Households with tall or hard-to-reach windows want clean glass without ladders or leaning out. They need a window cleaning robot that one person sets on an upright pane with one hand, starts, and leaves to wipe the pane by itself. It works on framed and frameless glass, indoors and outdoors, with a damp cloth that the user takes off without tools and washes.

It must not fall. It stays on the glass when the mains fails, and a safety rope tied to it is the last resort. It runs from an adapter on a long lead, whose plug is fixed.

The maker moulds and assembles small household appliances. Its moulds can carry one slide at most, and assembly is by hand with ordinary screwdrivers.

| Need | Target or limit |
|---|---|
| Volume | 30,000 a year |
| Works cost, without adapter | 65 euros |
| Size | within 280 x 280 mm, 100 mm high |
| Mass, without leads | 1.5 kg at most |
| Glass | single or double glazed, up to 30 mm thick |
| Narrowest pane | 500 mm; it must turn round in it |
| Speed | at least 60 mm/s |
| Grip on an upright pane | at least 1.5 times what climbing takes, with 3 N of pull from the lead |
| Unwiped border at a frame | 10 mm at most |
| Free edge of a frameless pane | stops before it loses its hold |
| Mains failure | stays on for 25 minutes |
| Supply | 24 V, rated 75 W |
| Power plug | 5.5 x 2.1 mm, with an M8 x 1 lock ring |
| Safety rope | 400 N for a moment, from a 1 m fall |
| Surroundings | air up to 40 °C, damp |

**Design reasoning**

**What has to be held, and how hard**

I budget 1.35 kg, so 13 N hangs on the pane, and the lead adds 3 N. The cloth must be pressed on to clean. At an estimated 23 N and a friction of 0.5 it drags with 12 N. Climbing therefore takes 13 + 12 + 3 = 28 N, and the brief asks for 1.5 times that, 42 N of grip.

**Four layout choices**

| Choice | Taken | Rejected, and why |
|---|---|---|
| Holding on | a fan that draws a vacuum | Magnets through the pane: their pull falls steeply with distance, and one robot must suit thin panes and 30 mm ones. |
| Moving | two belts beside a separate cloth | Two turning cloth discs that also walk: 280 mm allows 140 mm discs, 0.031 m² and 74 N at 2.4 kPa. While one disc anchors, it holds 37 x 0.5 = 18 N against the 16 N of weight and lead, short of 1.5 times. |
| Vacuum room | the whole area inside the cloth, tracks included | A room between the tracks: 100 x 199 mm gives 48 N. Even with all of it on the belts, 0.8 x 48 = 38 N misses 42 N. |
| Cloth | on a floating carrier | Fixed to the chassis: wear and moulding errors would shift load between cloth and belts. |

The carrier presses a closed land into the cloth's back. Inside its middle line lie 199 x 201 mm with rounded corners, 0.0394 m². At 2.4 kPa that is 95 N: by estimate 68 on the belts, 23 on the cloth and 4 on the edge feelers. The belts grip with 0.8 x 68 = 54 N.

**A fan for 2.4 kPa**

The vanes' middle lines end at a radius of 34.2 mm and turn at 21,000 rpm, so they run at 75 m/s. Half of 1.2 x 75² is 3.4 kPa, roughly the pressure without flow. I expect 2.4 kPa with 4 l/s leaking through the cloth. The motor takes 1.8 A, 43 W.

The exhaust passes along the motor's can and leaves by two slots in the cover's skirt. By estimate the motor reaches 87 °C in air of 40 °C, so the plate that carries it is PBT-GF30. The fan unit floats between rubber washers, and a foam ring seals its inlet.

**Two motors that don't fit in line**

Each gearmotor is 65.8 mm long with its encoder. In line, two need 131.6 mm, and the track housings stand 100 mm apart. So I turn one module half round: the left motor lies at x -57, the right one at +57, and they pass each other on both sides of the fan. The cans clear the fan's 86 mm plate by 1.8 mm. The cost aim settles it too, since one set of moulds serves both sides.

- Speed: 6000 / 78 x 20/30 = 51 rpm. A wheel moves 18 x 5 = 90 mm of belt a turn, so 77 mm/s.
- Force: 0.4 N m rated at 14.3 mm gives 28 N a track, 56 N in all, against 28 N for climbing.
- Turning on an upright pane is harder: an estimated 0.36 N m of the 0.4.
- Gear: the motor's peak of 0.7 N m takes 0.49 A. Held to 0.35 A it gives some 0.5 N m, and a tooth carries 0.5 / 0.012 = 42 N. Over 6 mm of face at module 0.8, with a form factor of 0.36, that is 24 MPa, under acetal's yield near 65; its fatigue in turning, at 17 MPa, must be worked out.

The tracks run inside the vacuum, so each housing is a closed pocket on a foam gasket. Gear and pinion have their own greased case, away from the wet belt. The wheels turn on oil-filled bronze bushes and fixed 4 mm pins. A spring pushes the idler's fork until the belt is taut, and a screw then clamps it.

**Finding an edge that has no frame**

A reflecting light sensor has to tell clear glass from air. A sprung plunger in each corner simply touches the pane. It drops up to 3.5 mm past an edge, and its flag breaks a light beam after 1.3 mm. The tip slopes at 35°, so this takes about 2 mm of travel. The edge is then some 3 mm short of the sealing land, or 40 ms at full speed. The beam is lit on glass, so dirt or a broken wire also reads as an edge.

**Handle and rope**

The rope goes round the handle. A hand has 20 mm under it, which is tight: one-handed setting must be tried, and the height limit lets it rise by 8 mm. Two PC-ABS shells are bonded into one hollow beam, which no single two-plate moulding could form. Held by screws 170 mm apart, it bends with 400 x 170 / 8 = 8500 N mm in a fall. A beam 7.4 mm deep would take some 46 MPa, a margin of only 1.2 to its yield near 55. So I make it 11.4 mm deep: its section modulus is then about 380 mm³, and the stress 8500 / 380 = 22 MPa, less than half the yield. That counts the feet as clamped; hinged on their single rows of screws, they would let it reach 45 MPa. Four screws take 100 N each plus any prying, still to be worked out, and deep ribs in the cover lead the load to the tower screws.

**Pieces, materials, processes**

| Pieces | Material | Process, and what it asks |
|---|---|---|
| Top cover, side wall, pad carrier, button, sensor caps, battery clamp | ABS | injection moulded; walls near 2 mm, draft |
| Chassis, handle shells, fan bowl and dome | PC-ABS | injection moulded; tall bosses in the chassis cored from below |
| Track housings, lids, forks | PA6-GF30 | injection moulded with one slide |
| Gear covers, impeller, shroud | PA6-GF30 | two-plate moulds; the shroud is welded on to close the vanes |
| Fan plate | PBT-GF30 | injection moulded |
| Wheels, flanges, plungers | acetal | injection moulded; second flanges welded in after the belt |
| Light guide | PC | injection moulded |
| Pressure tube | silicone | cut from extruded tube |
| Belts | silicone on an aramid band | press moulded; noses on the core carry the band |
| Carrier seal | EPDM | press moulded |
| Pinions, bushes | sintered steel, bronze | pressed to shape, no cutting |
| Pad, hook strips, stripe, lamp window, gaskets, battery pad, rubber washers | felt, fabric, PC, foam, rubber | die cut; flat outlines |
| Springs | stainless wire | coiled |
| Boards | FR4 | etched and populated |

At 30,000 a year moulds pay for themselves, and flat soft parts need only a steel-rule die.

**Bought parts, supply and looms**

I buy the gearmotors, fan motor with driver, battery, speaker, sensors, power socket, pins and screws. Climbing while charging takes 1.8 + 0.5 + 0.35 + 0.1 = 2.75 A. Twelve looms run from the main board, and none crosses a moving joint. The lamp plug has five poles and the button plug four, so they can't be swapped.

The battery holds 14.8 x 0.65 = 9.6 Wh. With the fan slowed to 16.5 W and 1.7 W for the rest, it lasts 9.6 / 18.2 = 0.53 h, or 32 minutes, at about 1.3 kPa. By estimate the cloth then holds 8 N and the gears' drag 14 N, against 16 N of weight and lead.

**Assembly and service**

1. Build the two track modules, and the fan core on its motor.
2. Fit gaskets, tracks and fan to the chassis, then the four edge sensors.
3. Hang the carrier on its screws, under its springs; fit main board, battery and side wall.
4. Plug in the cover and fasten it with six screws from below.
5. Stick on the hook strips and press on the pad.

For service the pad peels off, and the six screws are reached through holes in the carrier. A loop in the button loom lets the cover tilt up to be unplugged.

**Check against the brief**

| Target | Verdict |
|---|---|
| 30,000 a year | not shown: the processes suit it, but moulding and assembly must be timed |
| 65 euros | not costed yet, needs a priced parts list; one track module for both sides, stock motors and die-cut soft parts serve it |
| Size | met: 250 x 250 x 91.6 mm |
| Mass | not shown: 1.35 kg is a budget; pieces to be added up and weighed |
| Glass up to 30 mm | met; suction doesn't depend on thickness |
| Turns in 500 mm | room met: 338 mm across the corner guards; turning torque to be measured |
| 60 mm/s | met: 77 mm/s at the motors' rated speed |
| Grip 1.5 times | 54 / 28 = 1.9 at a friction of 0.8; wet glass to be tested: under 42 / 68 = 0.62, tread or fan must change |
| Border 10 mm | 6 mm along the sides; missed in the corners, up to 37 mm on the diagonal |
| Free edge | to be tested: stopping within 3 mm |
| 25 minutes | 32 by calculation, but 25 once the battery has aged to 80%: no reserve, so it needs a larger one; to be tested |
| 24 V, 75 W | 66 W climbing, 73 W at most by calculation; to be measured, and over 75 W the fan's peak must be cut |
| Plug | met: 5.5 x 2.1 mm socket, M8 x 1 thread |
| Rope 400 N | to be tested; by estimate the handle's margin to yield is 55 / 22 = 2.5 with clamped feet |
| 40 °C, damp | to be tested: the boards in damp air, and the motor's temperature; 43 W in 4 l/s warm the exhaust round the battery to 49 °C, over the usual charging limit of 45, so it needs a shield or other cells |

The trade-offs, and what is still open:
- The edge plungers take the pad's corners, which is why those stay unwiped. Further in, they would find a free edge too late. Can you accept such corners?
- With every load free to reach its limit the robot would draw 84 W, more than a 75 W adapter gives. So each gearmotor's bridge holds it to 0.35 A, still above its rated 0.25 A, and the controller pauses the charger while either gearmotor takes more than 0.25 A. With the fan's 2.1 A that makes 2.1 + 0.7 + 0.1 = 2.9 A, or 70 W, with the charger paused, and 2.1 + 0.5 + 0.35 + 0.1 = 3.05 A, or 73 W, while it charges, to be measured.
- I estimate 22 MPa in the handle during a fall, or 45 if its feet hinge, against a yield near 55. That holds for a moment, not for a lasting pull, so the rope needs a drop test. The robot could fall on to someone, so the handle must pass that test before release.
- Turning upright leaves a tenth of the rated torque. If it needs more, the gearing must be slower, for which 77 mm/s leaves room.
- The carrier's guides are only 8 mm long; whether it floats without cocking must be tried.
- The shroud and the wheels' second flanges need ultrasonic welding, and the fan rotor needs balancing to G6.3. This maker assembles with screwdrivers, so it has to add these steps or buy them in. The motors' socket screws and two nuts also call for a hex key and spanners.

design.py (build123d, millimetres) builds the pieces and their assembly, and ends with product, the parts list, where each made piece names the folder of its shop programs. Its other words: bodies: what moves as one, the first standing still; joins: how the copies of a body hold; joints: a tree, each at 0 in the pose drawn; holds_by: the pair that keeps a setting, or hand, or load; lifted: off the floor for this move; stops: copies that meet at the end of a range; couples: gears, screws, belts and cables; rolls: how it runs on the floor; springs: their two ends; cables: drawn only; order: each copy with the way it comes from, and how far; show: about six seconds of the product at work; along: threaded on before the wire is fixed; bends: pressed aside as the other moves; yearly: how many are made in a year; spec: the ratings, loads, sizes and flows of such a product; drives: what moves each axis. Part 1 of 3:

FILE: design.py
"""Square tracked window cleaning robot. z points away from the glass, x runs along the tracks, y along the handle."""
import math

from build123d import *


# Mouldings
WALL = 2.0
DRAFT = 0.6  # degrees
RIB = 1.2
CORNER_R, ROOT_R = WALL / 2, WALL / 4  # inside corners between walls, and at the roots of ribs and bosses
BOSS_D, PILOT_D, CLEAR_D = 6.0, 2.3, 3.2  # for 2.9 thread-forming screws
SMALL_BOSS_D, SMALL_PILOT_D, SMALL_CLEAR_D = 4.8, 1.75, 2.5  # for 2.2 thread-forming screws
SIDES = (1, -1)  # left, right
CORNERS = ((1, 1), (-1, 1), (-1, -1), (1, -1))


def fourfold(x, y):
    return [(sx * x, sy * y) for sx, sy in CORNERS]


def polar(r, angle):
    return r * math.cos(math.radians(angle)), r * math.sin(math.radians(angle))


# Side wall and corner guards
CORNER_CENTRE = 106.5  # every outline's corners are struck about this point
BODY_HALF, SIDE_WALL = 121.7, 2.5
SIDE_Z, SEAM_Z, TOP_Z = 15.0, 52.0, 60.0
GUARD_HALF, GUARD_END, GUARD_WALL = 125.0, 101.5, 2.6
GUARD_Z0, GUARD_Z1 = 4.0, 17.0
LIP_HALF, LIP_WALL, LIP_H = 118.4, 1.5, 2.5
TOWER_Y = 110.0
TOWERS = [*fourfold(TOWER_Y, 70), (0, TOWER_Y), (0, -TOWER_Y)]  # the cover's screws
TOWER_D, TOWER_TOP = 11.0, 44.0

# Top cover
SKIRT = ((SEAM_Z, 121.4), (56.0, 120.6), (TOP_Z, 118.5))  # height, half width
CEILING_Z = TOP_Z - WALL
SLOT_L, SLOT_H = 158.0, 4.7  # exhaust
STRIPE_X, STRIPE_HALF, STRIPE_T = 96.0, 117.0, 0.5
WINDOW_X, WINDOW_L, WINDOW_W, WINDOW_R, WINDOW_T = -71.0, 51.0, 20.0, 3.0, 1.0
INLAY_PLAY = 0.2
BUTTON_X, BUTTON_W, BUTTON_TRAVEL = 52.0, 20.0, 1.0
BUTTON_FLANGE_T = 1.3
BUTTON_PRELOAD = 0.3  # of the switch's 1.3 of travel, which takes up the tolerances
SPEAKER_AT, SPEAKER_D, SPEAKER_H = (-71.0, 57.0), 45.0, 5.0
SOUND_FIELD_D, SOUND_HOLE_D, SOUND_PITCH = 39.0, 1.2, 3.8
SOCKET_AT, SOCKET_Z = (-100.0, -100.0), 58.5
SOCKET_FLANGE_D, SOCKET_D, SOCKET_PROUD = 11.0, 8.0, 2.5  # the plug's lock ring screws on to the barrel that stands proud
SOCKET_FLAT = 3.3  # from its axis, against turning

# Handle: each arch is (crown height, knee y, knee height, foot y), heights above the cover
HANDLE_W = 29.4
STRAP_ARCH, STRAP_EDGE = (31.6, 66, 29.9, 103), (28.8, 67, 27, 96.5)  # with the grip a beam 11.4 deep, for the safety rope
STRAP_UNDER = (29.4, 66, 27.7, 100.6)
STRAP_LIP, STRAP_GAP = 1.5, 0.15  # the grip's feet bear on the cover, and the strap's ends stand just clear
GRIP_ARCH, GRIP_W, GRIP_UNDER_W, GRIP_BLEND = (20.2, 58, 19.6, 77.5), 25.2, 19.2, 2.0
STUD_X, STUD_Y, FOOT_T = 4.3, 85.0, 2.4  # the strap's studs stand on the floor of the grip's feet
HANDLE_SCREWS = fourfold(STUD_X, STUD_Y)
GATE_POCKET, GATE_POCKET_Y = (10.0, 5.4, 0.6), 99.9  # in the cover under each end of the handle, for the vestiges of its gates
BEAM_X, BEAM_T, BEAM_Z = (10.0, 16.0), 1.6, 49.0  # the cover's ribs under the handle's feet

# Chassis
CHASSIS_HALF, DECK_Z0, DECK_Z1 = 121.0, 12.0, 14.0
TRAY_L, TRAY_W, TRAY_R = 151.0, 183.0, 8.0  # the roof of the vacuum room
FLOOR_Z0, FLOOR_Z1 = 6.0, 8.0
GRILLE_HOLE_D, GRILLE_PITCH, SPRUE_D = 3.0, 5.6, 6.0
PLENUM_D, PLENUM_WALL, PLENUM_Z = 72.0, 3.0, 11.0
LENS_AT, LENS_D = (57.0, 34.0), 4.0  # lower status light
PORT_AT, PORT_D = (67.0, 27.0), 3.0  # pressure tapping
TUBE_D, TUBE_Z, FUNNEL_Z = 5.0, 9.5, 14.0  # its tube, and the socket that takes it
LOOM_D, LOOM_Y, LOOM_CLIPS_X = 3.0, 100.0, (-45.0, -15.0, 15.0, 45.0)

# Pad carrier and pad
CARRIER_HALF, CARRIER_Z0, CARRIER_Z1, CARRIER_RIM_Z = 120.5, 6.0, 8.0, 9.5
CARRIER_DOWN, CARRIER_UP, CARRIER_PLAY = 1.0, 1.0, 0.5
GUIDES = fourfold(80, 108)
GUIDE_SEAT_Z, GUIDE_TOP_Z = 20.0, 28.0
GUIDE_BORE, SLEEVE_ROOM = BOSS_D + 1.2, 1.2
CARRIER_SPRING = dict(wire=0.6, outer=9.5, active_coils=5, free_length=16.8)  # 1.5 N each
SEAL_IN, SEAL_OUT, SEAL_LEAN = 2.2, 12.9, 62.0  # from the tray, and from upright
SEAL_H, SEAL_FOOT, SEAL_TIP = 4.4, 1.2, 0.3  # the deck bends the lip by 0.4; the vacuum could lift it by 2, so it follows the travel
DRIVER_D = 8.0  # the way to the cover's screws
PAD_HALF, PAD_T, PAD_OPENING = 119.0, 4.0, (145.0, 175.0)
PAD_NOTCH_AT, PAD_NOTCH_R = 113.0, 20.0
HOOK_T, HOOK_EDGE = 2.0, 118.5
HOOK_HALF, HOOK_W = 92.0, 13.5  # the strips lie outside the land, in the room's air
LAND_L, LAND_W, LAND_R, LAND_T, LAND_PRESS = 206.0, 208.0, 30.0, 7.0, 0.4  # the closed land that seals on the pad's back
PAD_RIB_PITCH = 12.0

# Edge sensors; u runs outward along the diagonal
SENSOR_AT, PLUNGER_D, PLUNGER_OUT, PLUNGER_IN = 108.5, 13.2, 3.5, 1.0
PLUNGER_RAMP, RAMP_ANGLE = PLUNGER_OUT + 0.7, 35.0  # height, and slope to the pane, whose edge lifts it again up to a friction of 0.43
PLUNGER_WALL, PLUNGER_FLOOR, PLUNGER_FLANGE_Z = 1.4, 5.0, 30.2
FLAG_T, FLAG_H = 1.6, 4.0  # on glass it stands 1.3 over the light beam, and past an edge it drops into it
SLEEVE_D, SLEEVE_Z0, SLEEVE_Z1 = 16.8, GUARD_Z0, PLUNGER_FLANGE_Z - PLUNGER_OUT
CAP_Z = PLUNGER_FLANGE_Z + FLAG_H + PLUNGER_IN
CAP_SCREWS = [(-4.0, 12.0), (-4.0, -12.0)]
GATE_U, HOOD_SIZE, HOOD_WALL, HOOD_Z = -14.0, (10.6, 17.0), 1.4, 23.0
GATE_BOARD_U, GATE_BOARD_SIZE, GATE_BOARD_Z = -20.5, (21.0, 24.0), 19.5
GATE_SCREW, GATE_PEG = (-23.0, 8.5), (-23.0, -8.5)
PLUNGER_SPRING = dict(wire=0.5, outer=8.4, active_coils=12, free_length=40.5)  # 0.95 N on glass

# Tracks
TRACK_Y, WHEEL_X, AXLE_Z = 72.0, 45.0, 16.0
BELT_W, BELT_PITCH, WHEEL_TEETH, DRUM_R = 16.0, 5.0, 18, 13.3  # round teeth; 270 long at the cord
TOOTH_D, GROOVE_D, TOOTH_R, NOSE_W = 3.0, 3.5, DRUM_R - 0.45, 0.8
CORD_R, CORD_T, CORD_W = WHEEL_TEETH * BELT_PITCH / (2 * math.pi), 0.4, 15.0
DRUM_W, DRUM_BORE, FLANGE_R, FLANGE_T = 16.6, 19.0, 15.0, 1.2
WHEEL_V = DRUM_W / 2 + FLANGE_T  # the flanges' outer faces
MODULE, GEAR_TEETH, PINION_TEETH, GEAR_W, PINION_W, BACKLASH = 0.8, 30, 20, 8.0, 6.0, 0.16
MOTOR_X, MOTOR_Z = -WHEEL_X - 12, AXLE_Z + 16  # 20 between centres
GEARBOX_D, GEARBOX_L, CAN_D, CAN_L, GEARMOTOR_SCREWS = 25.0, 23.0, 24.4, 30.8, [(8.5, 0), (-8.5, 0)]
GEARMOTOR_PILOT_D, GEARMOTOR_SHAFT_D, GEARMOTOR_SHAFT_L, GEARMOTOR_FLAT_L = 7.0, 4.0, 12.0, 8.0
GEARMOTOR_THREAD_L, GEARMOTOR_RPM, GEARBOX_RATIO = 5.0, 6000, 78
ENCODER_L, ENCODER_LEAD = 12.0, 10.5  # its length, and its lead's distance from the axis
GEARMOTOR_L = GEARBOX_L + CAN_L + ENCODER_L
PIN_D, PIN_L, PIN_V = 4.0, 40.0, -24.7
BUSH_D, BUSH_L, BUSH_PROUD, END_PLAY = 7.0, 6.0, 0.3, 0.2
WHEEL_HUB_D = BUSH_D + 3.6
THRUST_V = WHEEL_V + BUSH_PROUD + END_PLAY
BACK_V, ROOM_V0, ROOM_V1 = -22.0, -19.5, 12.6
PINION_V = BACK_V + GEARMOTOR_SHAFT_L - GEARMOTOR_FLAT_L
CASE_V0, COVER_V, CASE_V1 = PINION_V - 0.3, PINION_V + PINION_W + 0.3, -WHEEL_V - 0.3  # the gear case's floor, its cover's seat and its rim
CASE_R, CASE_WALL, LOBE_R, COVER_R = 13.2, 1.3, 12.2, 13.5  # inside, round the gear and round the pinion
GASKET_T, GASKET_SQUEEZE = 2.5, 0.39  # under the lid; the housing's draft leaves 25% at its back
HOUSING_R, HUMP_R, HOUSING_Z = 19.7, 16.0, FLOOR_Z1 + GASKET_T * (1 - GASKET_SQUEEZE)
LID_SCREWS = [(0.0, AXLE_Z), (-20.0, AXLE_Z)]  # x, z
TAKE_UP, FORK_H, FORK_X0, FORK_X1 = 1.0, 8.0, 20.5, 28.5  # the idler slides so far each way; the fork's cross bar
FORK_SCREW, SPRING_SEAT_X, NEST_L = ((FORK_X0 + FORK_X1) / 2, AXLE_Z), 4.5, 14.0  # the spring's nest guides it on four sides, up to the fork
BELT_SPRING = dict(wire=0.9, outer=7.0, active_coils=7, free_length=23.0)  # 25 N, half of it in each run of the belt
LUG_IN, LUG_OUT, LUG_Z, LUG_T, LUG_W = (25.0, -27.0), (36.0, 21.0), 21.0, 2.5, 8.0  # x, v
TRACK_OPENING = (124.0, ROOM_V1 - ROOM_V0 + 0.8)

IMPELLER_D, EYE_D, VANES, VANE_T, FAN_RPM = 72.0, 28.0, 7, 1.4, 21000
DISC_Z, DISC_T, HUB_Z = 26.0, 1.6, 19.0
SHROUD_Z0, SHROUD_Z1, SHROUD_T, VANE_SUNK = 18.5, 21.0, 1.6, 0.4
SHROUD_NECK_Z, TRIM_R0, TRIM_R1, TRIM_H = 13.8, 29.0, 33.0, 0.8  # the land from which the balancing machine mills
FAN_D, BOWL_Z, PLATE_Z, PLATE_T = 86.0, 13.0, 29.0, 2.5
DOME_Z = PLATE_Z + PLATE_T
DOME_STEP_Z, DOME_RIBS, DOME_RIB_H = 40.0, 8, 5.0
FAN_LUG_R, FAN_LUG_W = 50.0, 11.0
FAN_LUGS = [polar(FAN_LUG_R, 45 + 90 * k) for k in range(4)]
MOUNT_T, MOUNT_SQUEEZED = 2.0, 1.7  # the lugs float between two rubber washers
MOUNT_Z, FAN_SCREW_Z = PLATE_Z - LUG_T - MOUNT_SQUEEZED, DOME_Z + LUG_T + MOUNT_SQUEEZED
FAN_MOTOR_D, FAN_MOTOR_L, FAN_SHAFT_D, FAN_PILOT_D = 32.0, 20.0, 3.0, 8.0
DOME_BORE, DOME_TOP_Z = FAN_MOTOR_D + 10, DOME_Z + FAN_MOTOR_L  # the neck round the motor's can
FAN_SHAFT_END, HUB_BORE = HUB_Z - 5, FAN_SHAFT_D - 0.03  # pressed on, so that the impeller keeps its balance
FAN_MOTOR_SCREWS = [polar(9.5, 90 + 120 * k) for k in range(3)]
FAN_LEAD_ANGLE, FAN_LEAD_Z = 28.0, 35.0

BATTERY_X, BATTERY, BATTERY_Z = -98.0, (31.0, 58.0, 26.0), 16.0
CLAMP_Y, CLAMP_FOOT_Z = 37.0, 24.0
BATTERY_TOP = BATTERY_Z + BATTERY[2]

BOARD_T = 1.6
MAIN_AT, MAIN_SIZE = (95.0, 0.0, 22.0), (42.0, 124.0)
WING_AT, WING_SIZE = (-28.0, 33.0), (34.0, 28.0)  # reaches over the vacuum room, past the right motor's tail
MAIN_HOLES, MAIN_PEGS = [*fourfold(16, 57), (-40, 23), (-16, -5), (16, -5)], [(-24.0, 43.0), (17.0, -33.0)]
KEY_AT, KEY_SPAN, KEY_W, KEY_HOLES = (BUTTON_X, 0.0, 47.0), (-21.0, 60.0), 20.0, [(-17.0, 0), (17.0, 0), (44.0, 0)]
RECEIVER_X = 106.5
LAMP_AT, LAMP_SIZE, LAMP_HOLES = (WINDOW_X, 0.0, 50.0), (38.0, 24.0), [(15.0, 0), (-15.0, 0)]
SWITCH_W, SWITCH_H, SWITCH_BODY_H = 6.0, 5.0, 3.5
GAUGE_W, GAUGE_H, GAUGE_PORT_L = 7.0, 3.5, 5.0
GATE_SIZE, GATE_GAP, GATE_DEPTH = (6.0, 13.0, 10.3), 5.0, 7.5
# JST sockets: series, poles, the middle of the row of pins on its board, turn
MAIN_SOCKETS = {
    "inlet": ("VH", 2, 13.5, -46.5, 0), "battery": ("XH", 3, -17, -29.5, 90), "fan": ("XH", 4, -16.5, 37, 90),
    "left motor": ("PH", 6, -17.5, -44.5, 90), "right motor": ("PH", 6, -36, 43, 0),
    "edge 1": ("PH", 3, 5.5, 57.5, 0), "edge 2": ("PH", 3, -5.5, 57.5, 0), "edge 3": ("PH", 3, -5.5, -57, 0), "edge 4": ("PH", 3, 5.5, -57, 0),
    "speaker": ("PH", 2, -16, 49.5, 0), "lamp": ("PH", 5, -17.5, -16, 90), "button": ("PH", 4, 16.5, -22, 90),
}
GATE_SOCKET = ("PH", 3, -27, 0, 90)
KEY_SOCKET, LAMP_SOCKET = ("PH", 4, 30.5, -3.2, 0), ("PH", 5, 0, -5.2, 0)  # these lie flat
# Pitch, length beyond the pins, thickness, the socket's height, and the plug's offset from the pins
PLUG_SERIES = {"PH": (2.0, 2.4, 3.0, 5.7, 0.54), "XH": (2.5, 3.4, 4.25, 7.1, 0.54), "VH": (3.96, 2.4, 5.3, 11.15, 1.4)}
PLUG_HEAD, PLUG_DEPTH, FLAT_MOUTH, FLAT_AXIS = 2.0, 3.2, 6.3, 2.85


# ---- features that the mouldings share

def level(z0, z1):
    """The plane at height z0 that looks toward z1."""
    return Plane((0, 0, z0), x_dir=(1, 0, 0), z_dir=(0, 0, 1 if z1 > z0 else -1))


def on_level(points, z0, z1):
    return [(x, y if z1 > z0 else -y) for x, y in points]


def slab(length, width, radius, z0, z1, draft=0.0, at=((0, 0),), mode=Mode.ADD):
    """Rounded blocks of that size at z0, narrowing toward z1."""
    with BuildSketch(level(z0, z1)) as outline:
        with Locations(*on_level(at, z0, z1)):
            RectangleRounded(length, width, radius) if radius else Rectangle(length, width)
    return extrude(outline.sketch, amount=abs(z1 - z0), taper=draft, mode=mode)


def square(half, z0, z1, draft=0.0, mode=Mode.ADD):
    """The robot's rounded square."""
    return slab(2 * half, 2 * half, half - CORNER_CENTRE, z0, z1, draft, mode=mode)


def posts(points, d, z0, z1, draft=DRAFT, mode=Mode.ADD):
    """Round posts of diameter d at z0, narrowing toward z1."""
    with BuildSketch(level(z0, z1)) as outline:
        with Locations(*on_level(points, z0, z1)):
            Circle(d / 2)
    return extrude(outline.sketch, amount=abs(z1 - z0), taper=draft, mode=mode)


def holes(points, d, z0, z1, draft=0.0):
    return posts(points, d, z0, z1, draft, Mode.SUBTRACT)


def round_floor(z, radius):
    """Rounds the inside corner that the last cut left at height z."""
    fillet(edges(Select.LAST).filter_by_position(Axis.Z, z - 0.01, z + 0.01), radius)


def round_root(feature, z, radius=ROOT_R, axis=Axis.Z):
    """Rounds the inside corner where a feature meets the face at z along that axis."""
    outline = Compound(feature.edges().filter_by_position(axis, z - 0.01, z + 0.01))
    fillet([e for e in edges().filter_by_position(axis, z - 0.01, z + 0.01) if outline.distance_to(e @ 0.5) < 0.001], radius)


def lead_in(points, d, z0, z1):
    """A chamfer of 0.3 at the mouth z0 of holes that run toward z1."""
    holes(points, d + 0.6, z0, z0 + math.copysign(0.4, z1 - z0), 45)


def bosses(points, z0, z1, depth, d=BOSS_D, pilot=PILOT_D, root=ROOT_R):
    """Screw bosses that stand on z0 and end at z1, d across there, with a pilot hole."""
    stems = posts(points, d + 2 * abs(z1 - z0) * math.tan(math.radians(DRAFT)), z0, z1)
    if root:
        round_root(stems, z0, root)
    holes(points, pilot, z1, z1 - math.copysign(depth, z1 - z0), DRAFT)
    lead_in(points, pilot, z1, z0)


def pegs(points, z0, z1, height):
    """Posts that stand on z0 and carry a board at z1, each with a pointed peg that finds its hole."""
    d = SMALL_CLEAR_D - 0.15
    posts(points, d + 1.6, z0, z1)
    posts(points, d, z1, z1 + height - 1.2)
    posts(points, d - 0.15, z1 + height - 1.2, z1 + height, 25)


def kidneys(count, r0, r1, sweep, z0, z1, start=0.0):
    """A ring of curved air slots."""
    with BuildSketch(Plane.XY.offset(z0)) as slots:
        for k in range(count):
            middle, r = start + 360 / count * k, (r0 + r1) / 2
            SlotArc(Edge.make_three_point_arc(*(polar(r, middle + a) for a in (-sweep / 2, 0, sweep / 2))), r1 - r0)
    extrude(slots.sketch, amount=z1 - z0, dir=(0, 0, 1), mode=Mode.SUBTRACT)


def d_section(d, z):
    """A shaft's section with its driving flat."""
    with BuildSketch(Plane.XY.offset(z)) as section:
        Circle(d / 2)
        with Locations((d * 7 / 8, 0)):
            Rectangle(d, d, mode=Mode.SUBTRACT)
    return section.sketch


def countersinks(points, z0, z1):
    """Seats for ISO 10642 M3 heads, sunk 0.1 from z0."""
    way = math.copysign(1, z1 - z0)
    holes(points, CLEAR_D, z0, z1)
    holes(points, 6.92, z0, z0 + 1.9 * way, 45)


def turned(profile, mode=Mode.ADD):
    """A polygon of (r, z) revolved about z."""
    with BuildSketch(Plane.XZ) as section:
        Polygon(*profile, align=None)
    return revolve(section.sketch, Axis.Z, mode=mode)


def corner_place(k, z=0.0):
    """An edge sensor's frame: on the plunger's axis, x outward along the diagonal."""
    sx, sy = CORNERS[k]
    return Location((sx * SENSOR_AT, sy * SENSOR_AT, z), (0, 0, 45 + 90 * k))


def corner_point(k, u, w, z=0.0):
    return tuple((corner_place(k) * Location((u, w, z))).position)


def shifted(points, by):
    return [(x + by[0], y + by[1]) for x, y in points]


SENSORS = fourfold(SENSOR_AT, SENSOR_AT)
SENSOR_SCREWS = [corner_point(k, *p)[:2] for k in range(4) for p in CAP_SCREWS]
GATE_SCREWS, GATE_PEGS, GATE_RESTS = ([corner_point(k, *p)[:2] for k in range(4)] for p in (GATE_SCREW, GATE_PEG, (GATE_U + 1, 0)))
INNER_LUGS, OUTER_LUGS = (fourfold(x, TRACK_Y + v) for x, v in (LUG_IN, LUG_OUT))
SADDLE_Y = TRACK_Y + BACK_V - GEARBOX_L - CAN_L + 7  # under the tail of each motor's can
CLAMP_SCREWS = [(BATTERY_X, side * CLAMP_Y) for side in SIDES]
TRACK_MIDDLE = TRACK_Y + (ROOM_V0 + ROOM_V1) / 2
ORIGIN = [(0, 0)]


# ---- skin

def stripe_outline(z, grow=0.0):
    half = STRIPE_HALF + grow
    with BuildSketch(Plane.XY.offset(z)) as outline:
        RectangleRounded(2 * half, 2 * half, half - CORNER_CENTRE)
        with Locations((STRIPE_X - grow, 0)):
            Rectangle(4 * half, 4 * half, align=(Align.MAX, Align.CENTER), mode=Mode.SUBTRACT)
    return outline.sketch


def exhaust_slots(mode=Mode.SUBTRACT):
    return slab(SLOT_L, 12, 0, SEAM_Z, SEAM_Z + SLOT_H, 3, [(0, side * BODY_HALF) for side in SIDES], mode)


def make_top_cover():
    rows = range(-6, 7)
    grid = [((i + j % 2 / 2) * SOUND_PITCH, j * SOUND_PITCH * math.sqrt(3) / 2) for i in rows for j in rows]
    sound_holes = shifted([p for p in grid if math.hypot(*p) < SOUND_FIELD_D / 2], SPEAKER_AT)
    with BuildPart() as ribs:
        # Stiffening ribs, clear of the socket's nut and its spanner
        slab(2 * 86, RIB, 0, CEILING_Z, CEILING_Z - 3, at=[(0, side * 92) for side in SIDES])
        slab(RIB, 2 * 92, 0, CEILING_Z, CEILING_Z - 3, at=[(-40, 0)])
        slab(RIB, 72, 0, CEILING_Z, CEILING_Z - 3, at=[(40, side * 56) for side in SIDES])
        # The safety rope is tied round the handle: a box of deep ribs under each foot carries a fall to the tower's screw
        shallow = SEAM_Z + 0.4
        slab(BEAM_T, 70, 0, CEILING_Z, shallow, DRAFT, [p for x in BEAM_X for p in fourfold(x, 76)])
        slab(BEAM_T, 52, 0, CEILING_Z, BEAM_Z, DRAFT, [p for x in BEAM_X for p in fourfold(x, 78)])
        slab(BEAM_T, 18, 0, CEILING_Z, shallow, DRAFT, [(0, side * 100) for side in SIDES])
        slab(2 * BEAM_X[1] + BEAM_T - 0.4, WALL, 0, CEILING_Z, shallow + 0.2, DRAFT, [(0, side * y) for side in SIDES for y in (77, 92, TOWER_Y)])
        posts(TOWERS, BOSS_D + 0.25, CEILING_Z, TOWER_TOP + WALL)
    with BuildPart() as cover:
        for z, half in SKIRT:
            with BuildSketch(Plane.XY.offset(z)):
                RectangleRounded(2 * half, 2 * half, half - CORNER_CENTRE)
        loft()
        fillet(cover.faces().sort_by(Axis.Z)[-1].edges(), 1.2)
        square(SKIRT[0][1] - WALL, SEAM_Z, CEILING_Z, 17, Mode.SUBTRACT)
        round_floor(CEILING_Z, 1)
        exhaust_slots()
        # Seats of the stripe and the lamp window, with an opening under each
        extrude(stripe_outline(TOP_Z - STRIPE_T, INLAY_PLAY), amount=WALL, mode=Mode.SUBTRACT)
        holes([(RECEIVER_X, 0)], 14, CEILING_Z, TOP_Z)
        slab(WINDOW_L + 2 * INLAY_PLAY, WINDOW_W + 2 * INLAY_PLAY, WINDOW_R + INLAY_PLAY, TOP_Z - WINDOW_T, TOP_Z, at=[(WINDOW_X, 0)], mode=Mode.SUBTRACT)
        slab(20, 10, 2, CEILING_Z, TOP_Z, at=[(WINDOW_X, 0)], mode=Mode.SUBTRACT)
        slab(*GATE_POCKET[:2], 1, TOP_Z, TOP_Z - GATE_POCKET[2], at=[(0, side * GATE_POCKET_Y) for side in SIDES], mode=Mode.SUBTRACT)
        # Button opening and the collar that guides its flange; four gaps clear the button's gate, whichever way it goes in
        slab(BUTTON_W + 6.5, BUTTON_W + 6.5, 5, CEILING_Z, CEILING_Z - 3, at=[(BUTTON_X, 0)])
        slab(BUTTON_W + 3.5, BUTTON_W + 3.5, 3.5, CEILING_Z, CEILING_Z - 3, at=[(BUTTON_X, 0)], mode=Mode.SUBTRACT)
        for size in ((BUTTON_W + 7, 6), (6, BUTTON_W + 7)):
            slab(*size, 0, CEILING_Z, CEILING_Z - 3, at=[(BUTTON_X, 0)], mode=Mode.SUBTRACT)
        slab(BUTTON_W + 0.5, BUTTON_W + 0.5, 2.75, CEILING_Z, TOP_Z, at=[(BUTTON_X, 0)], mode=Mode.SUBTRACT)
        # Speaker pocket
        posts([SPEAKER_AT], SPEAKER_D + 3, CEILING_Z, CEILING_Z - 3, 0)
        holes([SPEAKER_AT], SPEAKER_D + 0.3, CEILING_Z, CEILING_Z - 3)
        # Sunk seat of the 5.5 x 2.1 power socket, M8 x 1 with a flat
        posts([SOCKET_AT], SOCKET_FLANGE_D + 4.4, CEILING_Z, SOCKET_Z - WALL, 0)
        holes([SOCKET_AT], SOCKET_FLANGE_D + 0.4, SOCKET_Z, TOP_Z)
        with BuildSketch(Plane.XY.offset(SOCKET_Z - WALL)):
            with Locations(SOCKET_AT):
                Circle(SOCKET_D / 2 + 0.1)
                with Locations((0, SOCKET_FLAT + 0.1)):
                    Rectangle(SOCKET_D, SOCKET_D, align=(Align.CENTER, Align.MIN), mode=Mode.SUBTRACT)
        extrude(amount=WALL, mode=Mode.SUBTRACT)
        add(ribs.part)
        round_root(ribs.part, CEILING_Z, 0.35)  # small, so that the glossy top doesn't sink
        slab(2 * BEAM_X[0], 15, 0, CEILING_Z, CEILING_Z - 1, at=[(0, side * 84.5) for side in SIDES])
        holes(HANDLE_SCREWS, CLEAR_D, CEILING_Z - 1, TOP_Z)
        # Pilot holes for the towers' screws, and bosses for the two boards, cored to the wall
        holes(TOWERS, PILOT_D, TOWER_TOP + WALL, TOWER_TOP + WALL + 12.3, DRAFT)
        lead_in(TOWERS, PILOT_D, TOWER_TOP + WALL, CEILING_Z)
        for points, at in ((KEY_HOLES, KEY_AT), (LAMP_HOLES, LAMP_AT)):
            seat = at[2] + BOARD_T
            bosses(shifted(points, at), CEILING_Z, seat, CEILING_Z - seat, SMALL_BOSS_D, SMALL_PILOT_D, root=0)
        holes(sound_holes, SOUND_HOLE_D, CEILING_Z, TOP_Z)
    return cover.part


def make_side_wall():
    inner = BODY_HALF - SIDE_WALL
    with BuildPart() as wall:
        # Guards
        square(GUARD_HALF, GUARD_Z1, GUARD_Z0, DRAFT)
        fillet(wall.faces().sort_by(Axis.Z)[-1].edges(), 0.5)
        square(GUARD_HALF - GUARD_WALL - 0.2, GUARD_Z0, SIDE_Z, DRAFT, Mode.SUBTRACT)
        for size in ((2 * GUARD_END, 4 * GUARD_HALF), (4 * GUARD_HALF, 2 * GUARD_END)):
            slab(*size, 0, GUARD_Z0, GUARD_Z1, DRAFT, mode=Mode.SUBTRACT)
        # Wall, and the lip that centres the cover
        square(BODY_HALF, SIDE_Z, GUARD_Z1)
        square(BODY_HALF, GUARD_Z1, SEAM_Z, DRAFT)
        square(LIP_HALF, SEAM_Z, SEAM_Z + LIP_H)
        square(inner, SIDE_Z, SEAM_Z - WALL, DRAFT, Mode.SUBTRACT)
        round_floor(SEAM_Z - WALL, 1)
        square(LIP_HALF - LIP_WALL, SEAM_Z + LIP_H, SEAM_Z - WALL, 1, Mode.SUBTRACT)
        # Cupped lugs, clamped between the chassis' towers and the cover's bosses
        slab(8, TOWER_D + 3, 0, SEAM_Z - WALL, SEAM_Z, at=[(x + math.copysign(4, x), y) for x, y in TOWERS if x])
        slab(TOWER_D + 3, 8, 0, SEAM_Z - WALL, SEAM_Z, at=[(x, y + math.copysign(4, y)) for x, y in TOWERS if not x])
        posts(TOWERS, TOWER_D, SEAM_Z, TOWER_TOP, 2)
        holes(TOWERS, BOSS_D + 1, SEAM_Z, TOWER_TOP + WALL, 2)
        holes(TOWERS, CLEAR_D, TOWER_TOP, SEAM_Z)
    return wall.part


def arch(shape, x, grow=0.0):
    """The face under a handle's arch, in the plane across x: a crown and two tangent knees."""
    crown, knee_y, knee_z, foot = shape
    with BuildSketch(Plane.YZ.offset(x)) as face:
        with BuildLine():
            top = ThreePointArc((-knee_y, knee_z + grow), (0, crown + grow), (knee_y, knee_z + grow))
            TangentArc(top @ 1, (foot + grow, 0), tangent=top % 1)
            TangentArc(top @ 0, (-foot - grow, 0), tangent=-(top % 0))
            Line((-foot - grow, 0), (foot + grow, 0))
        make_face()
    return face.sketch


def vault(shape, width, grow=0.0, mode=Mode.ADD):
    return extrude(arch(shape, -width / 2, grow=grow), amount=width, dir=(1, 0, 0), mode=mode)


def make_handle_strap():
    length, height = 2 * STRAP_ARCH[3] + 10, STRAP_ARCH[0] + 2
    with BuildPart() as channel:
        vault(STRAP_UNDER, HANDLE_W)
        slab(HANDLE_W - 2 * STRAP_LIP, length, 0, 0, height, DRAFT, mode=Mode.INTERSECT)
    with BuildPart() as studs:
        posts(HANDLE_SCREWS, BOSS_D + 0.2, height, FOOT_T)
        vault(STRAP_UNDER, HANDLE_W, 1, Mode.INTERSECT)
    with BuildPart() as strap:
        vault(STRAP_ARCH, HANDLE_W + 2)
        slab(HANDLE_W, length, 0, STRAP_GAP, height, DRAFT, mode=Mode.INTERSECT)
        chamfer([e for e in strap.edges() if abs((e @ 0.5).X) > HANDLE_W / 3 and (e @ 0.5).Z > 1], 0.5)
        vault(STRAP_EDGE, HANDLE_W + 2, mode=Mode.SUBTRACT)
        add(channel.part, mode=Mode.SUBTRACT)
        add(studs.part)
        holes(HANDLE_SCREWS, PILOT_D, FOOT_T, FOOT_T + 15.6, DRAFT)
        lead_in(HANDLE_SCREWS, PILOT_D, FOOT_T, height)
    return strap.part


def bevelled_arch(outer, rim, inner, wide, narrow, base, mode):
    """An arch whose flanks lean in from its rim to its inner curve; each curve is (shape, growth)."""
    with BuildPart() as body:
        vault(outer[0], wide, outer[1])
        flanks = ((-wide / 2 - 1, rim), (-wide / 2, rim), (-narrow / 2, inner), (narrow / 2, inner), (wide / 2, rim), (wide / 2 + 1, rim))
        loft([arch(shape, x, grow=grow).face() for x, (shape, grow) in flanks], ruled=True, mode=Mode.SUBTRACT)
        if base:
            split(bisect_by=Plane.XY.offset(base))
    add(body.part, mode=mode)


def grip_ribs(root=0.0):
    """The ribs in the grip's hollow; with a root radius they blend into the floor of its feet."""
    length = 2 * STRAP_UNDER[3] + 2
    with BuildPart() as ribs:
        slab(RIB + 0.6, length, 0, WALL, STRAP_ARCH[0], DRAFT)
        slab(RIB + 0.6, 2 * STUD_Y - BOSS_D - 2, 0, WALL, STRAP_ARCH[0], DRAFT, [(side * STUD_X, 0) for side in SIDES])
        slab(RIB + 0.6, 12, 0, WALL, STRAP_ARCH[0], DRAFT, fourfold(STUD_X, STUD_Y + BOSS_D / 2 + 7))
        if root:
            slab(2 * (STUD_X + WALL), length + 2 * WALL, 0, WALL / 2, FOOT_T)
            on_floor = ribs.edges().filter_by_position(Axis.Z, FOOT_T - 0.01, FOOT_T + 0.01)
            fillet([e for e in on_floor if abs(e.center().X) < STUD_X + RIB and abs(e.center().Y) < length / 2 + 1], root)
        vault(STRAP_UNDER, HANDLE_W, -0.15, Mode.INTERSECT)
        vault(GRIP_ARCH, HANDLE_W, 1, Mode.SUBTRACT)
    return ribs.part


def make_handle_grip():
    floor_half = (GRIP_UNDER_W - 3.2) / 2
    ribs, rooted_ribs = grip_ribs(), grip_ribs(ROOT_R)
    with BuildPart() as grip:
        bevelled_arch((STRAP_UNDER, -0.15), (STRAP_UNDER, -1), (GRIP_ARCH, 0), GRIP_W, GRIP_UNDER_W, 0, Mode.ADD)
        fillet([e for e in grip.edges() if all(abs(abs((e @ t).X) - GRIP_UNDER_W / 2) < 0.01 for t in (0, 0.5, 1))], GRIP_BLEND)
        # Hollow from above
        bevelled_arch((STRAP_UNDER, 2), (STRAP_UNDER, 0.4), (GRIP_ARCH, WALL), GRIP_W - 3.2, 2 * floor_half, FOOT_T, Mode.SUBTRACT)
        along_floor = [e for e in grip.edges() if all(abs(abs((e @ t).X) - floor_half) < 0.01 for t in (0, 0.5, 1))]
        along_feet = [e for e in grip.edges().filter_by_position(Axis.Z, FOOT_T - 0.01, FOOT_T + 0.01) if abs((e @ 0.5).X) > floor_half]
        fillet(along_floor + along_feet, CORNER_R)
        add(ribs)
        arched = [e for e in grip.edges() if e.geom_type != GeomType.LINE and e.length > 20 and abs((e @ 0.5).X) < STUD_X + RIB]
        fillet([e for e in arched if abs((e @ 0.5).Y) < GRIP_ARCH[3] and (e @ 0.5).Z < GRIP_ARCH[0] + WALL + 0.1], ROOT_R)
        add(rooted_ribs)
        holes(HANDLE_SCREWS, CLEAR_D, 0, FOOT_T + 1)
    return grip.part


def make_stripe():
    """Smoked strip that lets the remote's infrared through to the receiver."""
    with BuildPart() as stripe:
        extrude(stripe_outline(0), amount=STRIPE_T)
    return stripe.part


def make_lamp_window():
    with BuildPart() as window:
        slab(WINDOW_L, WINDOW_W, WINDOW_R, 0, WINDOW_T)
    return window.part


def make_button():
    """z = 0 is the flange's top, which lies against the cover; the cap is flush with it, so that no knuckle or rope presses it."""
    with BuildPart() as button:
        slab(BUTTON_W, BUTTON_W, 2.5, 0, WALL)
        fillet(button.faces().sort_by(Axis.Z)[-1].edges(), 0.5)
        slab(BUTTON_W + 3, BUTTON_W + 3, 3.25, 0, -BUTTON_FLANGE_T)
        slab(BUTTON_W - 3, BUTTON_W - 3, 1.2, -BUTTON_FLANGE_T, 0.5, mode=Mode.SUBTRACT)
        round_floor(0.5, 0.6)
        posts(ORIGIN, 2.4, 0.5, KEY_AT[2] + BOARD_T + SWITCH_H - BUTTON_PRELOAD - CEILING_Z, 1)  # presses the switch
    return button.part


# ---- chassis and what hangs under it

def make_chassis():
    steps = [side * (0.8 + k) * GRILLE_PITCH for side in SIDES for k in range(6)]
    grille = [(x, y) for x in steps for y in steps if math.hypot(x, y) < PLENUM_D / 2 - GRILLE_HOLE_D]
    tracks = [(0, side * TRACK_MIDDLE) for side in SIDES]
    board = shifted(MAIN_HOLES, MAIN_AT)
    in_tray = [p for p in board if p[0] < TRAY_L / 2]
    with BuildPart() as chassis:
        # Deck with its black edge, and the skirt that hides the carrier's travel
        square(CHASSIS_HALF, DECK_Z0, SIDE_Z)
        square(CHASSIS_HALF - 3.6, DECK_Z1, SIDE_Z, mode=Mode.SUBTRACT)
        round_floor(DECK_Z1, 0.5)
        for along, across, at in ((200, 1.5, [(0, 117.7), (0, -117.7)]), (1.5, 200, [(117.7, 0), (-117.7, 0)])):
            slab(along, across, 0, DECK_Z0, CARRIER_RIM_Z, at=at)
            slab(along, across, 0, SIDE_Z, SIDE_Z + 2.5, at=[(x * 1.004, y * 1.004) for x, y in at])  # centres the side wall
        # Tray with the fan's plenum and the track openings
        tray = slab(TRAY_L, TRAY_W, TRAY_R, DECK_Z0, FLOOR_Z0, 1)
        round_root(tray, DECK_Z0, CORNER_R)
        slab(TRAY_L - 2 * WALL, TRAY_W - 2 * WALL, TRAY_R - WALL, DECK_Z1, FLOOR_Z1, 1, mode=Mode.SUBTRACT)
        round_floor(FLOOR_Z1, 1)
        slab(TRAY_L - WALL, RIB, 0, FLOOR_Z1, PLENUM_Z, at=[(0, side * 20) for side in SIDES])
        posts(ORIGIN, PLENUM_D + 2 * PLENUM_WALL, FLOOR_Z1, PLENUM_Z, 0)
        holes(ORIGIN, PLENUM_D, FLOOR_Z1, PLENUM_Z)
        slab(*TRACK_OPENING, 1, FLOOR_Z0, FLOOR_Z1, at=tracks, mode=Mode.SUBTRACT)
        holes([LENS_AT], LENS_D + 0.1, FLOOR_Z0, FLOOR_Z1)
        # A socket with a funnel takes the pressure tube as the main board comes down its pegs
        posts([PORT_AT], TUBE_D + 3.8, FLOOR_Z1, FUNNEL_Z)
        holes([PORT_AT], TUBE_D - 0.1, FUNNEL_Z, TUBE_Z - 0.5, DRAFT)
        holes([PORT_AT], TUBE_D + 2, FUNNEL_Z, FUNNEL_Z - 2, 30)
        holes([PORT_AT], 1.2, FLOOR_Z0, TUBE_Z)
        # Saddles under the gearmotors
        for side in SIDES:
            saddle = slab(18, WALL, 0, FLOOR_Z1, MOTOR_Z - 8.7, DRAFT, [(side * MOTOR_X, side * SADDLE_Y)])
            round_root(saddle, FLOOR_Z1)
            bores([(side * MOTOR_X, MOTOR_Z)], CAN_D + 0.2, side * SADDLE_Y - WALL, side * SADDLE_Y + WALL)
        # Deck ribs, loom clips and the battery's cradle
        slab(40, RIB, 0, DECK_Z1, DECK_Z1 + 3, at=[*fourfold(97, 57), (97, 20), (97, -20)])
        slab(RIB, 13, 0, DECK_Z1, DECK_Z1 + 3, at=fourfold(31, 110))
        slab(5, RIB + 0.2, 0, DECK_Z1, DECK_Z1 + 6, DRAFT, [(x, side * LOOM_Y + way * (LOOM_D / 2 + 0.6)) for x in LOOM_CLIPS_X for side in SIDES for way in SIDES])
        cradle = slab(BATTERY[0] + 3.8, BATTERY[1] + 3.8, 2, DECK_Z1, BATTERY_Z + 5, DRAFT, [(BATTERY_X, 0)])
        round_root(cradle, DECK_Z1)
        bay = slab(BATTERY[0] + 0.8, BATTERY[1] + 0.8, 0.6, BATTERY_Z + 5, DECK_Z1, DRAFT, [(BATTERY_X, 0)], Mode.SUBTRACT)
        round_root(bay, DECK_Z1, 0.4)
        # Bosses; the tall ones are cored from below
        bosses(INNER_LUGS, FLOOR_Z1, LUG_Z, 8)
        holes(INNER_LUGS, 3, FLOOR_Z0, LUG_Z - 9.5, 1)
        bosses(OUTER_LUGS, DECK_Z1, LUG_Z, 7.7)
        fan_posts = posts(FAN_LUGS, FAN_LUG_W, FLOOR_Z1, MOUNT_Z)
        round_root(fan_posts, FLOOR_Z1)
        holes(FAN_LUGS, FAN_LUG_W - 3.6, FLOOR_Z0, MOUNT_Z - WALL, DRAFT)
        bosses(FAN_LUGS, MOUNT_Z, FAN_SCREW_Z, 9.5, root=0)  # the rubber washers lie flat round these
        bosses(in_tray, FLOOR_Z1, MAIN_AT[2], 9)
        holes(in_tray, 3, FLOOR_Z0, MAIN_AT[2] - 10.5, 1)
        bosses([p for p in board if p not in in_tray], DECK_Z1, MAIN_AT[2], 8.6)
        bosses(CLAMP_SCREWS, DECK_Z1, CLAMP_FOOT_Z, 9)
        pegs(shifted(MAIN_PEGS[:1], MAIN_AT), FLOOR_Z1, MAIN_AT[2], 7)
        pegs(shifted(MAIN_PEGS[1:], MAIN_AT), DECK_Z1, MAIN_AT[2], 7)
        bosses(SENSOR_SCREWS, DECK_Z1, CAP_Z, 8.5, SMALL_BOSS_D, SMALL_PILOT_D, root=0)  # these stand close to the deck's edge
        holes(SENSOR_SCREWS, 2.6, DECK_Z0, CAP_Z - 10, DRAFT)
        bosses(GATE_SCREWS, DECK_Z1, GATE_BOARD_Z, 6, SMALL_BOSS_D, SMALL_PILOT_D)
        pegs(GATE_PEGS, DECK_Z1, GATE_BOARD_Z, 3.5)
        posts(GATE_RESTS, 2.5, DECK_Z1, GATE_BOARD_Z)
        # Hollow towers for the cover's screws
        towers = posts(TOWERS, TOWER_D, DECK_Z1, TOWER_TOP)
        round_root(towers, DECK_Z1, CORNER_R)
        holes(TOWERS, TOWER_D - 3.6, DECK_Z0, TOWER_TOP - WALL, DRAFT)
        holes(TOWERS, CLEAR_D, TOWER_TOP - WALL, TOWER_TOP)
        # Spring cups that guide the carrier's posts
        cups = posts(GUIDES, CARRIER_SPRING["outer"] + 5, DECK_Z1, GUIDE_SEAT_Z + WALL, 1)
        round_root(cups, DECK_Z1, CORNER_R)
        posts(GUIDES, GUIDE_BORE + 3.2, GUIDE_SEAT_Z + WALL, GUIDE_TOP_Z)
        holes(GUIDES, CARRIER_SPRING["outer"] + 1.2, DECK_Z0, GUIDE_SEAT_Z, 1)
        holes(GUIDES, GUIDE_BORE, GUIDE_SEAT_Z, GUIDE_TOP_Z, DRAFT)
        lead_in(GUIDES, GUIDE_BORE, GUIDE_SEAT_Z, GUIDE_TOP_Z)
        # Plunger sleeves
        sleeves = posts(SENSORS, SLEEVE_D, DECK_Z0, SLEEVE_Z0)
        round_root(sleeves, DECK_Z0)
        posts(SENSORS, SLEEVE_D, DECK_Z1, SLEEVE_Z1)
        holes(SENSORS, PLUNGER_D + 0.35, SLEEVE_Z1, SLEEVE_Z0, DRAFT)
        lead_in(SENSORS, PLUNGER_D + 0.35, SLEEVE_Z1, SLEEVE_Z0)
        # Perforated intake, and the sprue's stub in its middle
        posts(ORIGIN, SPRUE_D, FLOOR_Z0, SLEEVE_Z0, 2)
        holes(grille, GRILLE_HOLE_D, FLOOR_Z0, FLOOR_Z1)
    return chassis.part


def round_tray(grow, z0, z1, draft=0.0, mode=Mode.ADD):
    """The tray's outline, grown on every side."""
    return slab(TRAY_L + 2 * grow, TRAY_W + 2 * grow, TRAY_R + grow, z0, z1, draft, mode=mode)


def make_pad_carrier():
    post_top, land_z = GUIDE_TOP_Z + CARRIER_DOWN, PAD_T - LAND_PRESS
    land = lambda inset: (LAND_L - 2 * inset, LAND_W - 2 * inset, LAND_R - inset)
    ribs = [PAD_RIB_PITCH * k for k in range(-6, 7)]
    with BuildPart() as ridge:
        slab(*land(0), CARRIER_Z0, land_z, 3)
        slab(*land(LAND_T), land_z, CARRIER_Z0, 3, mode=Mode.SUBTRACT)
    with BuildPart() as groove:
        slab(*land(WALL), CARRIER_Z1, land_z + WALL, 3)
        slab(*land(LAND_T - WALL), land_z + WALL, CARRIER_Z1, 3, mode=Mode.SUBTRACT)
    with BuildPart() as carrier:
        square(CARRIER_HALF, CARRIER_Z0, CARRIER_RIM_Z, 1)
        square(CARRIER_HALF - 1.5, CARRIER_Z1, CARRIER_RIM_Z, mode=Mode.SUBTRACT)
        round_floor(CARRIER_Z1, 0.5)
        # At the ends the land lies outside the lip seal's line, so the vacuum presses it on to the pad; ribs back the cloth inside it
        x0, x1, y0, y1 = TRAY_L / 2 + 2, LAND_L / 2 - LAND_T + 1, TRAY_W / 2 + 2, LAND_W / 2 - LAND_T + 1
        slab(x1 - x0, RIB + 0.2, 0, CARRIER_Z0, PAD_T, at=[(side * (x0 + x1) / 2, y) for side in SIDES for y in ribs])
        slab(RIB + 0.2, y1 - y0, 0, CARRIER_Z0, PAD_T, at=[(x, side * (y0 + y1) / 2) for side in SIDES for x in ribs])
        add(ridge.part)
        add(groove.part, mode=Mode.SUBTRACT)
        round_tray(CARRIER_PLAY + 1.5, CARRIER_Z1, DECK_Z0 - CARRIER_UP)
        slab(TRAY_L + 2 * CARRIER_PLAY + 0.2, TRAY_W + 2 * CARRIER_PLAY + 0.2, TRAY_R + CARRIER_PLAY, DECK_Z0 - CARRIER_UP, CARRIER_Z0, 1, mode=Mode.SUBTRACT)
        round_tray(CARRIER_PLAY + 0.6, DECK_Z0 - CARRIER_UP, DECK_Z0 - CARRIER_UP - 0.7, 45, Mode.SUBTRACT)  # a lead-in, which clears the tray's root
        bosses(GUIDES, CARRIER_Z1, post_top, 9.5)
        holes(GUIDES, 3.2, CARRIER_Z0, post_top - 11, 1)
        holes(SENSORS, SLEEVE_D + SLEEVE_ROOM, CARRIER_Z0, CARRIER_RIM_Z)
        holes(TOWERS, DRIVER_D, CARRIER_Z0, CARRIER_Z1)
    return carrier.part


def make_carrier_seal():
    """A foot on the carrier and a lip that leans outward, so that the room's air presses it against the deck."""
    with BuildPart() as seal:
        round_tray(SEAL_OUT, SEAL_H, SEAL_H - SEAL_TIP)
        round_tray(SEAL_OUT, SEAL_H - SEAL_TIP, 0, SEAL_LEAN)
        round_tray(SEAL_OUT - 1.25, SEAL_H, SEAL_FOOT, SEAL_LEAN, Mode.SUBTRACT)
        round_tray(SEAL_IN, 0, SEAL_FOOT, mode=Mode.SUBTRACT)
    return seal.part


def hook_strip(screws):
    """A strip with its outer edge toward +y, notched under the cover's screws at these places along it."""
    with BuildPart() as strip:
        with BuildSketch():
            RectangleRounded(2 * HOOK_HALF, HOOK_W, 1)
            with Locations(*[(along, TOWER_Y - HOOK_EDGE + HOOK_W / 2 - DRIVER_D / 2) for along in screws]):
                SlotCenterToCenter(DRIVER_D, DRIVER_D, 90, mode=Mode.SUBTRACT)
        extrude(amount=HOOK_T)
    return strip.part


def make_end_hook_strip():
    return hook_strip([y for x, y in TOWERS if x > 0])


def make_side_hook_strip():
    return hook_strip([x for x, y in TOWERS if y == TOWER_Y])


def make_pad():
    with BuildPart() as pad:
        with BuildSketch() as cloth:
            Rectangle(2 * PAD_HALF, 2 * PAD_HALF)
            with Locations(*fourfold(PAD_NOTCH_AT, PAD_NOTCH_AT)):
                Circle(PAD_NOTCH_R, mode=Mode.SUBTRACT)
            Rectangle(*PAD_OPENING, mode=Mode.SUBTRACT)
            fillet(cloth.vertices(), 2)
        extrude(amount=PAD_T)
    return pad.part


def coil(spring, length):
    with BuildPart() as tube:
        posts(ORIGIN, spring["outer"], 0, length, 0)
        holes(ORIGIN, spring["outer"] - 2 * spring["wire"], 0, length)
    return tube.part


def make_carrier_spring():
    return coil(CARRIER_SPRING, GUIDE_SEAT_Z - CARRIER_Z1)


def make_light_guide():
    with BuildPart() as guide:
        posts(ORIGIN, LENS_D, FLOOR_Z1, FLOOR_Z0, 0)
        posts(ORIGIN, LENS_D + 4, FLOOR_Z1, FLOOR_Z1 + 1.5, 0)
        posts(ORIGIN, LENS_D, FLOOR_Z1 + 1.5, MAIN_AT[2] - 2, 1)
    return guide.part


# ---- edge sensors

def make_plunger():
    top, r = PLUNGER_FLANGE_Z + FLAG_H, PLUNGER_D / 2
    lean, slope = math.tan(math.radians(DRAFT)), math.tan(math.radians(RAMP_ANGLE))
    waist, seat = r - (PLUNGER_FLANGE_Z - PLUNGER_RAMP) * lean, PLUNGER_SPRING["outer"] / 2 - 1.2
    with BuildPart() as plunger:
        turned([(0, 0), (waist - PLUNGER_RAMP / slope, 0), (waist, PLUNGER_RAMP), (r, PLUNGER_FLANGE_Z), (0, PLUNGER_FLANGE_Z)])
        fillet(plunger.edges().filter_by(GeomType.CIRCLE).sort_by(Axis.Z)[0], 0.8)
        # Flange, flag and spring seat
        posts(ORIGIN, PLUNGER_D + 2.4, PLUNGER_FLANGE_Z, PLUNGER_FLANGE_Z + 1.5, 0)
        posts(ORIGIN, PLUNGER_D, PLUNGER_FLANGE_Z + 1.5, top)
        slab(-GATE_U + 2, FLAG_T, 0, PLUNGER_FLANGE_Z, top, DRAFT, [(GATE_U / 2 - 1, 0)])
        holes(ORIGIN, PLUNGER_D - 2 * PLUNGER_WALL, top, PLUNGER_FLOOR, DRAFT)
        turned([(0, 1.9), (1, 1.9), (seat, PLUNGER_FLOOR - 1.2), (seat + 0.1, PLUNGER_FLOOR), (0, PLUNGER_FLOOR)], Mode.SUBTRACT)
    return plunger.part


def make_plunger_spring():
    return coil(PLUNGER_SPRING, CAP_Z - PLUNGER_FLOOR)

def make_sensor_cap():
    """Seats the spring, stops the plunger, and hoods the light gate against dust and daylight; z = 0 is its underside."""
    (u, w), (length, width), depth = CAP_SCREWS[0], HOOD_SIZE, HOOD_Z - CAP_Z
    back, spigot = GATE_U - length / 2 - 0.3, PLUNGER_SPRING["outer"] - 2 * PLUNGER_SPRING["wire"] - 0.5
    with BuildPart() as cap:
        with BuildSketch() as outline:
            half = [(7, 6.9), (u + 1.7, w + 4.2), (u - 4.3, w + 4.2), (u - 4.3, width / 2 + 0.3), (back, width / 2 + 0.3)]
            Polygon(*half, *[(x, -y) for x, y in reversed(half)], align=None)
            fillet(outline.vertices(), 1)
        extrude(amount=WALL, dir=(0, 0, 1))
        # Hood, with a slit that keeps the flag in the gate's middle
        slab(length, width, 0.8, 0, depth, DRAFT, [(GATE_U, 0)])
        slab(length - 2 * HOOD_WALL, width - 2 * HOOD_WALL, 0.4, depth, 0, DRAFT, [(GATE_U, 0)], Mode.SUBTRACT)
        slab(4, FLAG_T + 0.8, 0, depth, 0, DRAFT, [(GATE_U + length / 2 - 0.7, 0)], Mode.SUBTRACT)
        # Collars that find the bosses, and the spring's spigot
        posts(CAP_SCREWS, SMALL_BOSS_D + 3, 0, -2.5, 0)
        holes(CAP_SCREWS, SMALL_BOSS_D + 0.25, -2.5, 0)
        lead_in(CAP_SCREWS, SMALL_BOSS_D + 0.25, -2.5, 0)
        holes(CAP_SCREWS, SMALL_CLEAR_D, 0, WALL)
        posts(ORIGIN, spigot, 0, -3, 8)
        holes(ORIGIN, spigot - 3.4, -3, 0)
    return cap.part


# ---- tracks, all

def gear_outline(teeth, z=0.0):
    """Involute teeth of 20 degrees, one of them on +x."""
    pitch = MODULE * teeth / 2
    base, root, tip = pitch * math.cos(math.radians(20)), pitch - 1.25 * MODULE, pitch + MODULE
    involute = lambda r: math.degrees(math.sqrt(max(r * r / base**2 - 1, 0)) - math.acos(min(base / r, 1)))
    half = lambda r: 90 / teeth - math.degrees(BACKLASH / 4 / pitch) + involute(pitch) - involute(r)
    start = max(base, root + 0.1)
    with BuildSketch(Plane.XY.offset(z)) as outline:
        with BuildLine():
            for k in range(teeth):
                a, step = 360 / teeth * k, 360 / teeth
                for side in SIDES:
                    Line(polar(root, a + side * half(start)), polar(start, a + side * half(start)))
                    ThreePointArc(*(polar(r, a + side * half(r)) for r in (start, pitch, tip)))
                Line(polar(tip, a - half(tip)), polar(tip, a + half(tip)))
                Line(polar(root, a + half(start)), polar(root, a + step - half(start)))
        make_face()
    return outline.sketch


def drum_pocket(z0, z1):
    """The room between two spokes, rounded at its corners and its floor."""
    with BuildPart(mode=Mode.PRIVATE) as room:
        with BuildSketch(level(z0, z1)) as outline:
            Circle(DRUM_BORE / 2 - 0.15)
            Circle(WHEEL_HUB_D / 2 + 0.1, mode=Mode.SUBTRACT)
            with Locations((RIB / 2, RIB / 2)):
                Rectangle(DRUM_BORE, DRUM_BORE, align=(Align.MIN, Align.MIN), mode=Mode.INTERSECT)
            fillet(outline.vertices(), CORNER_R + 0.2)
        extrude(amount=z0 - z1, taper=1)
        fillet(room.faces().sort_by(Axis.Z)[0].edges(), CORNER_R - 0.2)
    return room.part


def drum(hub_z):
    """Flange, grooved drum, spokes and hub with two bush seats; z = 0 is the flange's face."""
    hub_top, spoke_top, web = DRUM_W + FLANGE_T, DRUM_W - 4, 0.5
    room = drum_pocket(spoke_top, web)
    posts(ORIGIN, 2 * FLANGE_R, 0, -FLANGE_T, 0)
    posts(ORIGIN, 2 * DRUM_R + 0.1, 0, DRUM_W)
    holes([polar(TOOTH_R, 360 / WHEEL_TEETH * k) for k in range(WHEEL_TEETH)], GROOVE_D, DRUM_W, 0, DRAFT)
    holes(ORIGIN, DRUM_BORE, DRUM_W, spoke_top, DRAFT)
    posts(ORIGIN, WHEEL_HUB_D, spoke_top, hub_top, 1)
    with PolarLocations(0, 4):
        add(room, mode=Mode.SUBTRACT)
    holes(ORIGIN, BUSH_D - 0.8, hub_top, hub_z, DRAFT)
    for mouth, way in ((hub_z, 1), (hub_top, -1)):
        holes(ORIGIN, BUSH_D, mouth, mouth + way * (BUSH_L - BUSH_PROUD))
        lead_in(ORIGIN, BUSH_D, mouth, mouth + way)


def make_drive_wheel():
    back = -FLANGE_T - GEAR_W
    with BuildPart() as gear:
        extrude(gear_outline(GEAR_TEETH, back), amount=GEAR_W, dir=(0, 0, 1))
        holes(ORIGIN, 18.6, back, -FLANGE_T, 1)
    with BuildPart() as wheel:
        posts(ORIGIN, WHEEL_HUB_D, -FLANGE_T, back, 1)
        drum(back)
        add(gear.part)
        fillet([e for e in wheel.edges().filter_by(GeomType.CIRCLE) if abs(e.center().Z + FLANGE_T) < 0.01 and e.is_closed and e.radius < 10], RIB / 2)
    return wheel.part


def make_idler():
    with BuildPart() as wheel:
        drum(-FLANGE_T)
    return wheel.part


def make_wheel_flange():
    """Each wheel's second flange, welded into the drum once the belt is on; z = 0 is the face toward the belt."""
    with BuildPart() as flange:
        posts(ORIGIN, 2 * FLANGE_R, 0, FLANGE_T, 0)
        posts(ORIGIN, DRUM_BORE - 0.04, 0, -2.1)
        posts(ORIGIN, DRUM_BORE - 0.2, -2.1, -2.5, 45)
        holes(ORIGIN, DRUM_BORE - 2.8, -2.5, 0)
        holes(ORIGIN, BUSH_D + 4.4, 0, FLANGE_T)
    return flange.part


def make_bush():
    """Oil-filled; 0.08 tight in the wheel and shut in between its shoulder and the wall, with 0.05 of play on the pin."""
    with BuildPart() as bush:
        posts(ORIGIN, BUSH_D + 0.08, 0, BUSH_L, 0)
        holes(ORIGIN, PIN_D + 0.05, 0, BUSH_L)
    return bush.part


def make_pinion():
    """Slides on to the D-shaft, and is shut in between the flat's shoulder and the gear cover; it comes off by hand for a new motor."""
    with BuildPart() as pinion:
        extrude(gear_outline(PINION_TEETH), amount=PINION_W, dir=(0, 0, 1))
        extrude(d_section(GEARMOTOR_SHAFT_D + 0.04, 0), amount=PINION_W, mode=Mode.SUBTRACT)
    return pinion.part


def round_belt(r):
    """The places of the belt's teeth, at radius r from the wheels' axes."""
    straight = round(2 * WHEEL_X / BELT_PITCH)
    ends = [(side * (WHEEL_X + x), y) for side in SIDES for x, y in (polar(r, 360 / WHEEL_TEETH * k) for k in range(-4, 5))]
    return ends + [(-WHEEL_X + (k + 0.5) * BELT_PITCH, side * r) for k in range(straight) for side in SIDES]


def make_belt_cord():
    """An endless woven band on the belt's pitch line."""
    with BuildPart() as cord:
        with BuildSketch(Plane.XY.offset(-BELT_W / 2)):
            SlotCenterToCenter(2 * WHEEL_X, 2 * CORD_R + CORD_T)
            SlotCenterToCenter(2 * WHEEL_X, 2 * CORD_R - CORD_T, mode=Mode.SUBTRACT)
        extrude(amount=CORD_W)
    return cord.part


def nose_places():
    """The places on the cord's inner face, between the teeth, where the noses of the mould's core carry it; x points outward."""
    r, pitch, straight = CORD_R - CORD_T / 2, 360 / WHEEL_TEETH, round(2 * WHEEL_X / BELT_PITCH)
    half = [Location((WHEEL_X, 0), pitch * (k + 0.5)) * Location((r, 0)) for k in range(-4, 4)]
    half += [Location((-WHEEL_X + k * BELT_PITCH, r), 90) for k in range(0, straight + 1, 3)]
    return [Rot(0, 0, turn) * place for turn in (0, 180) for place in half]
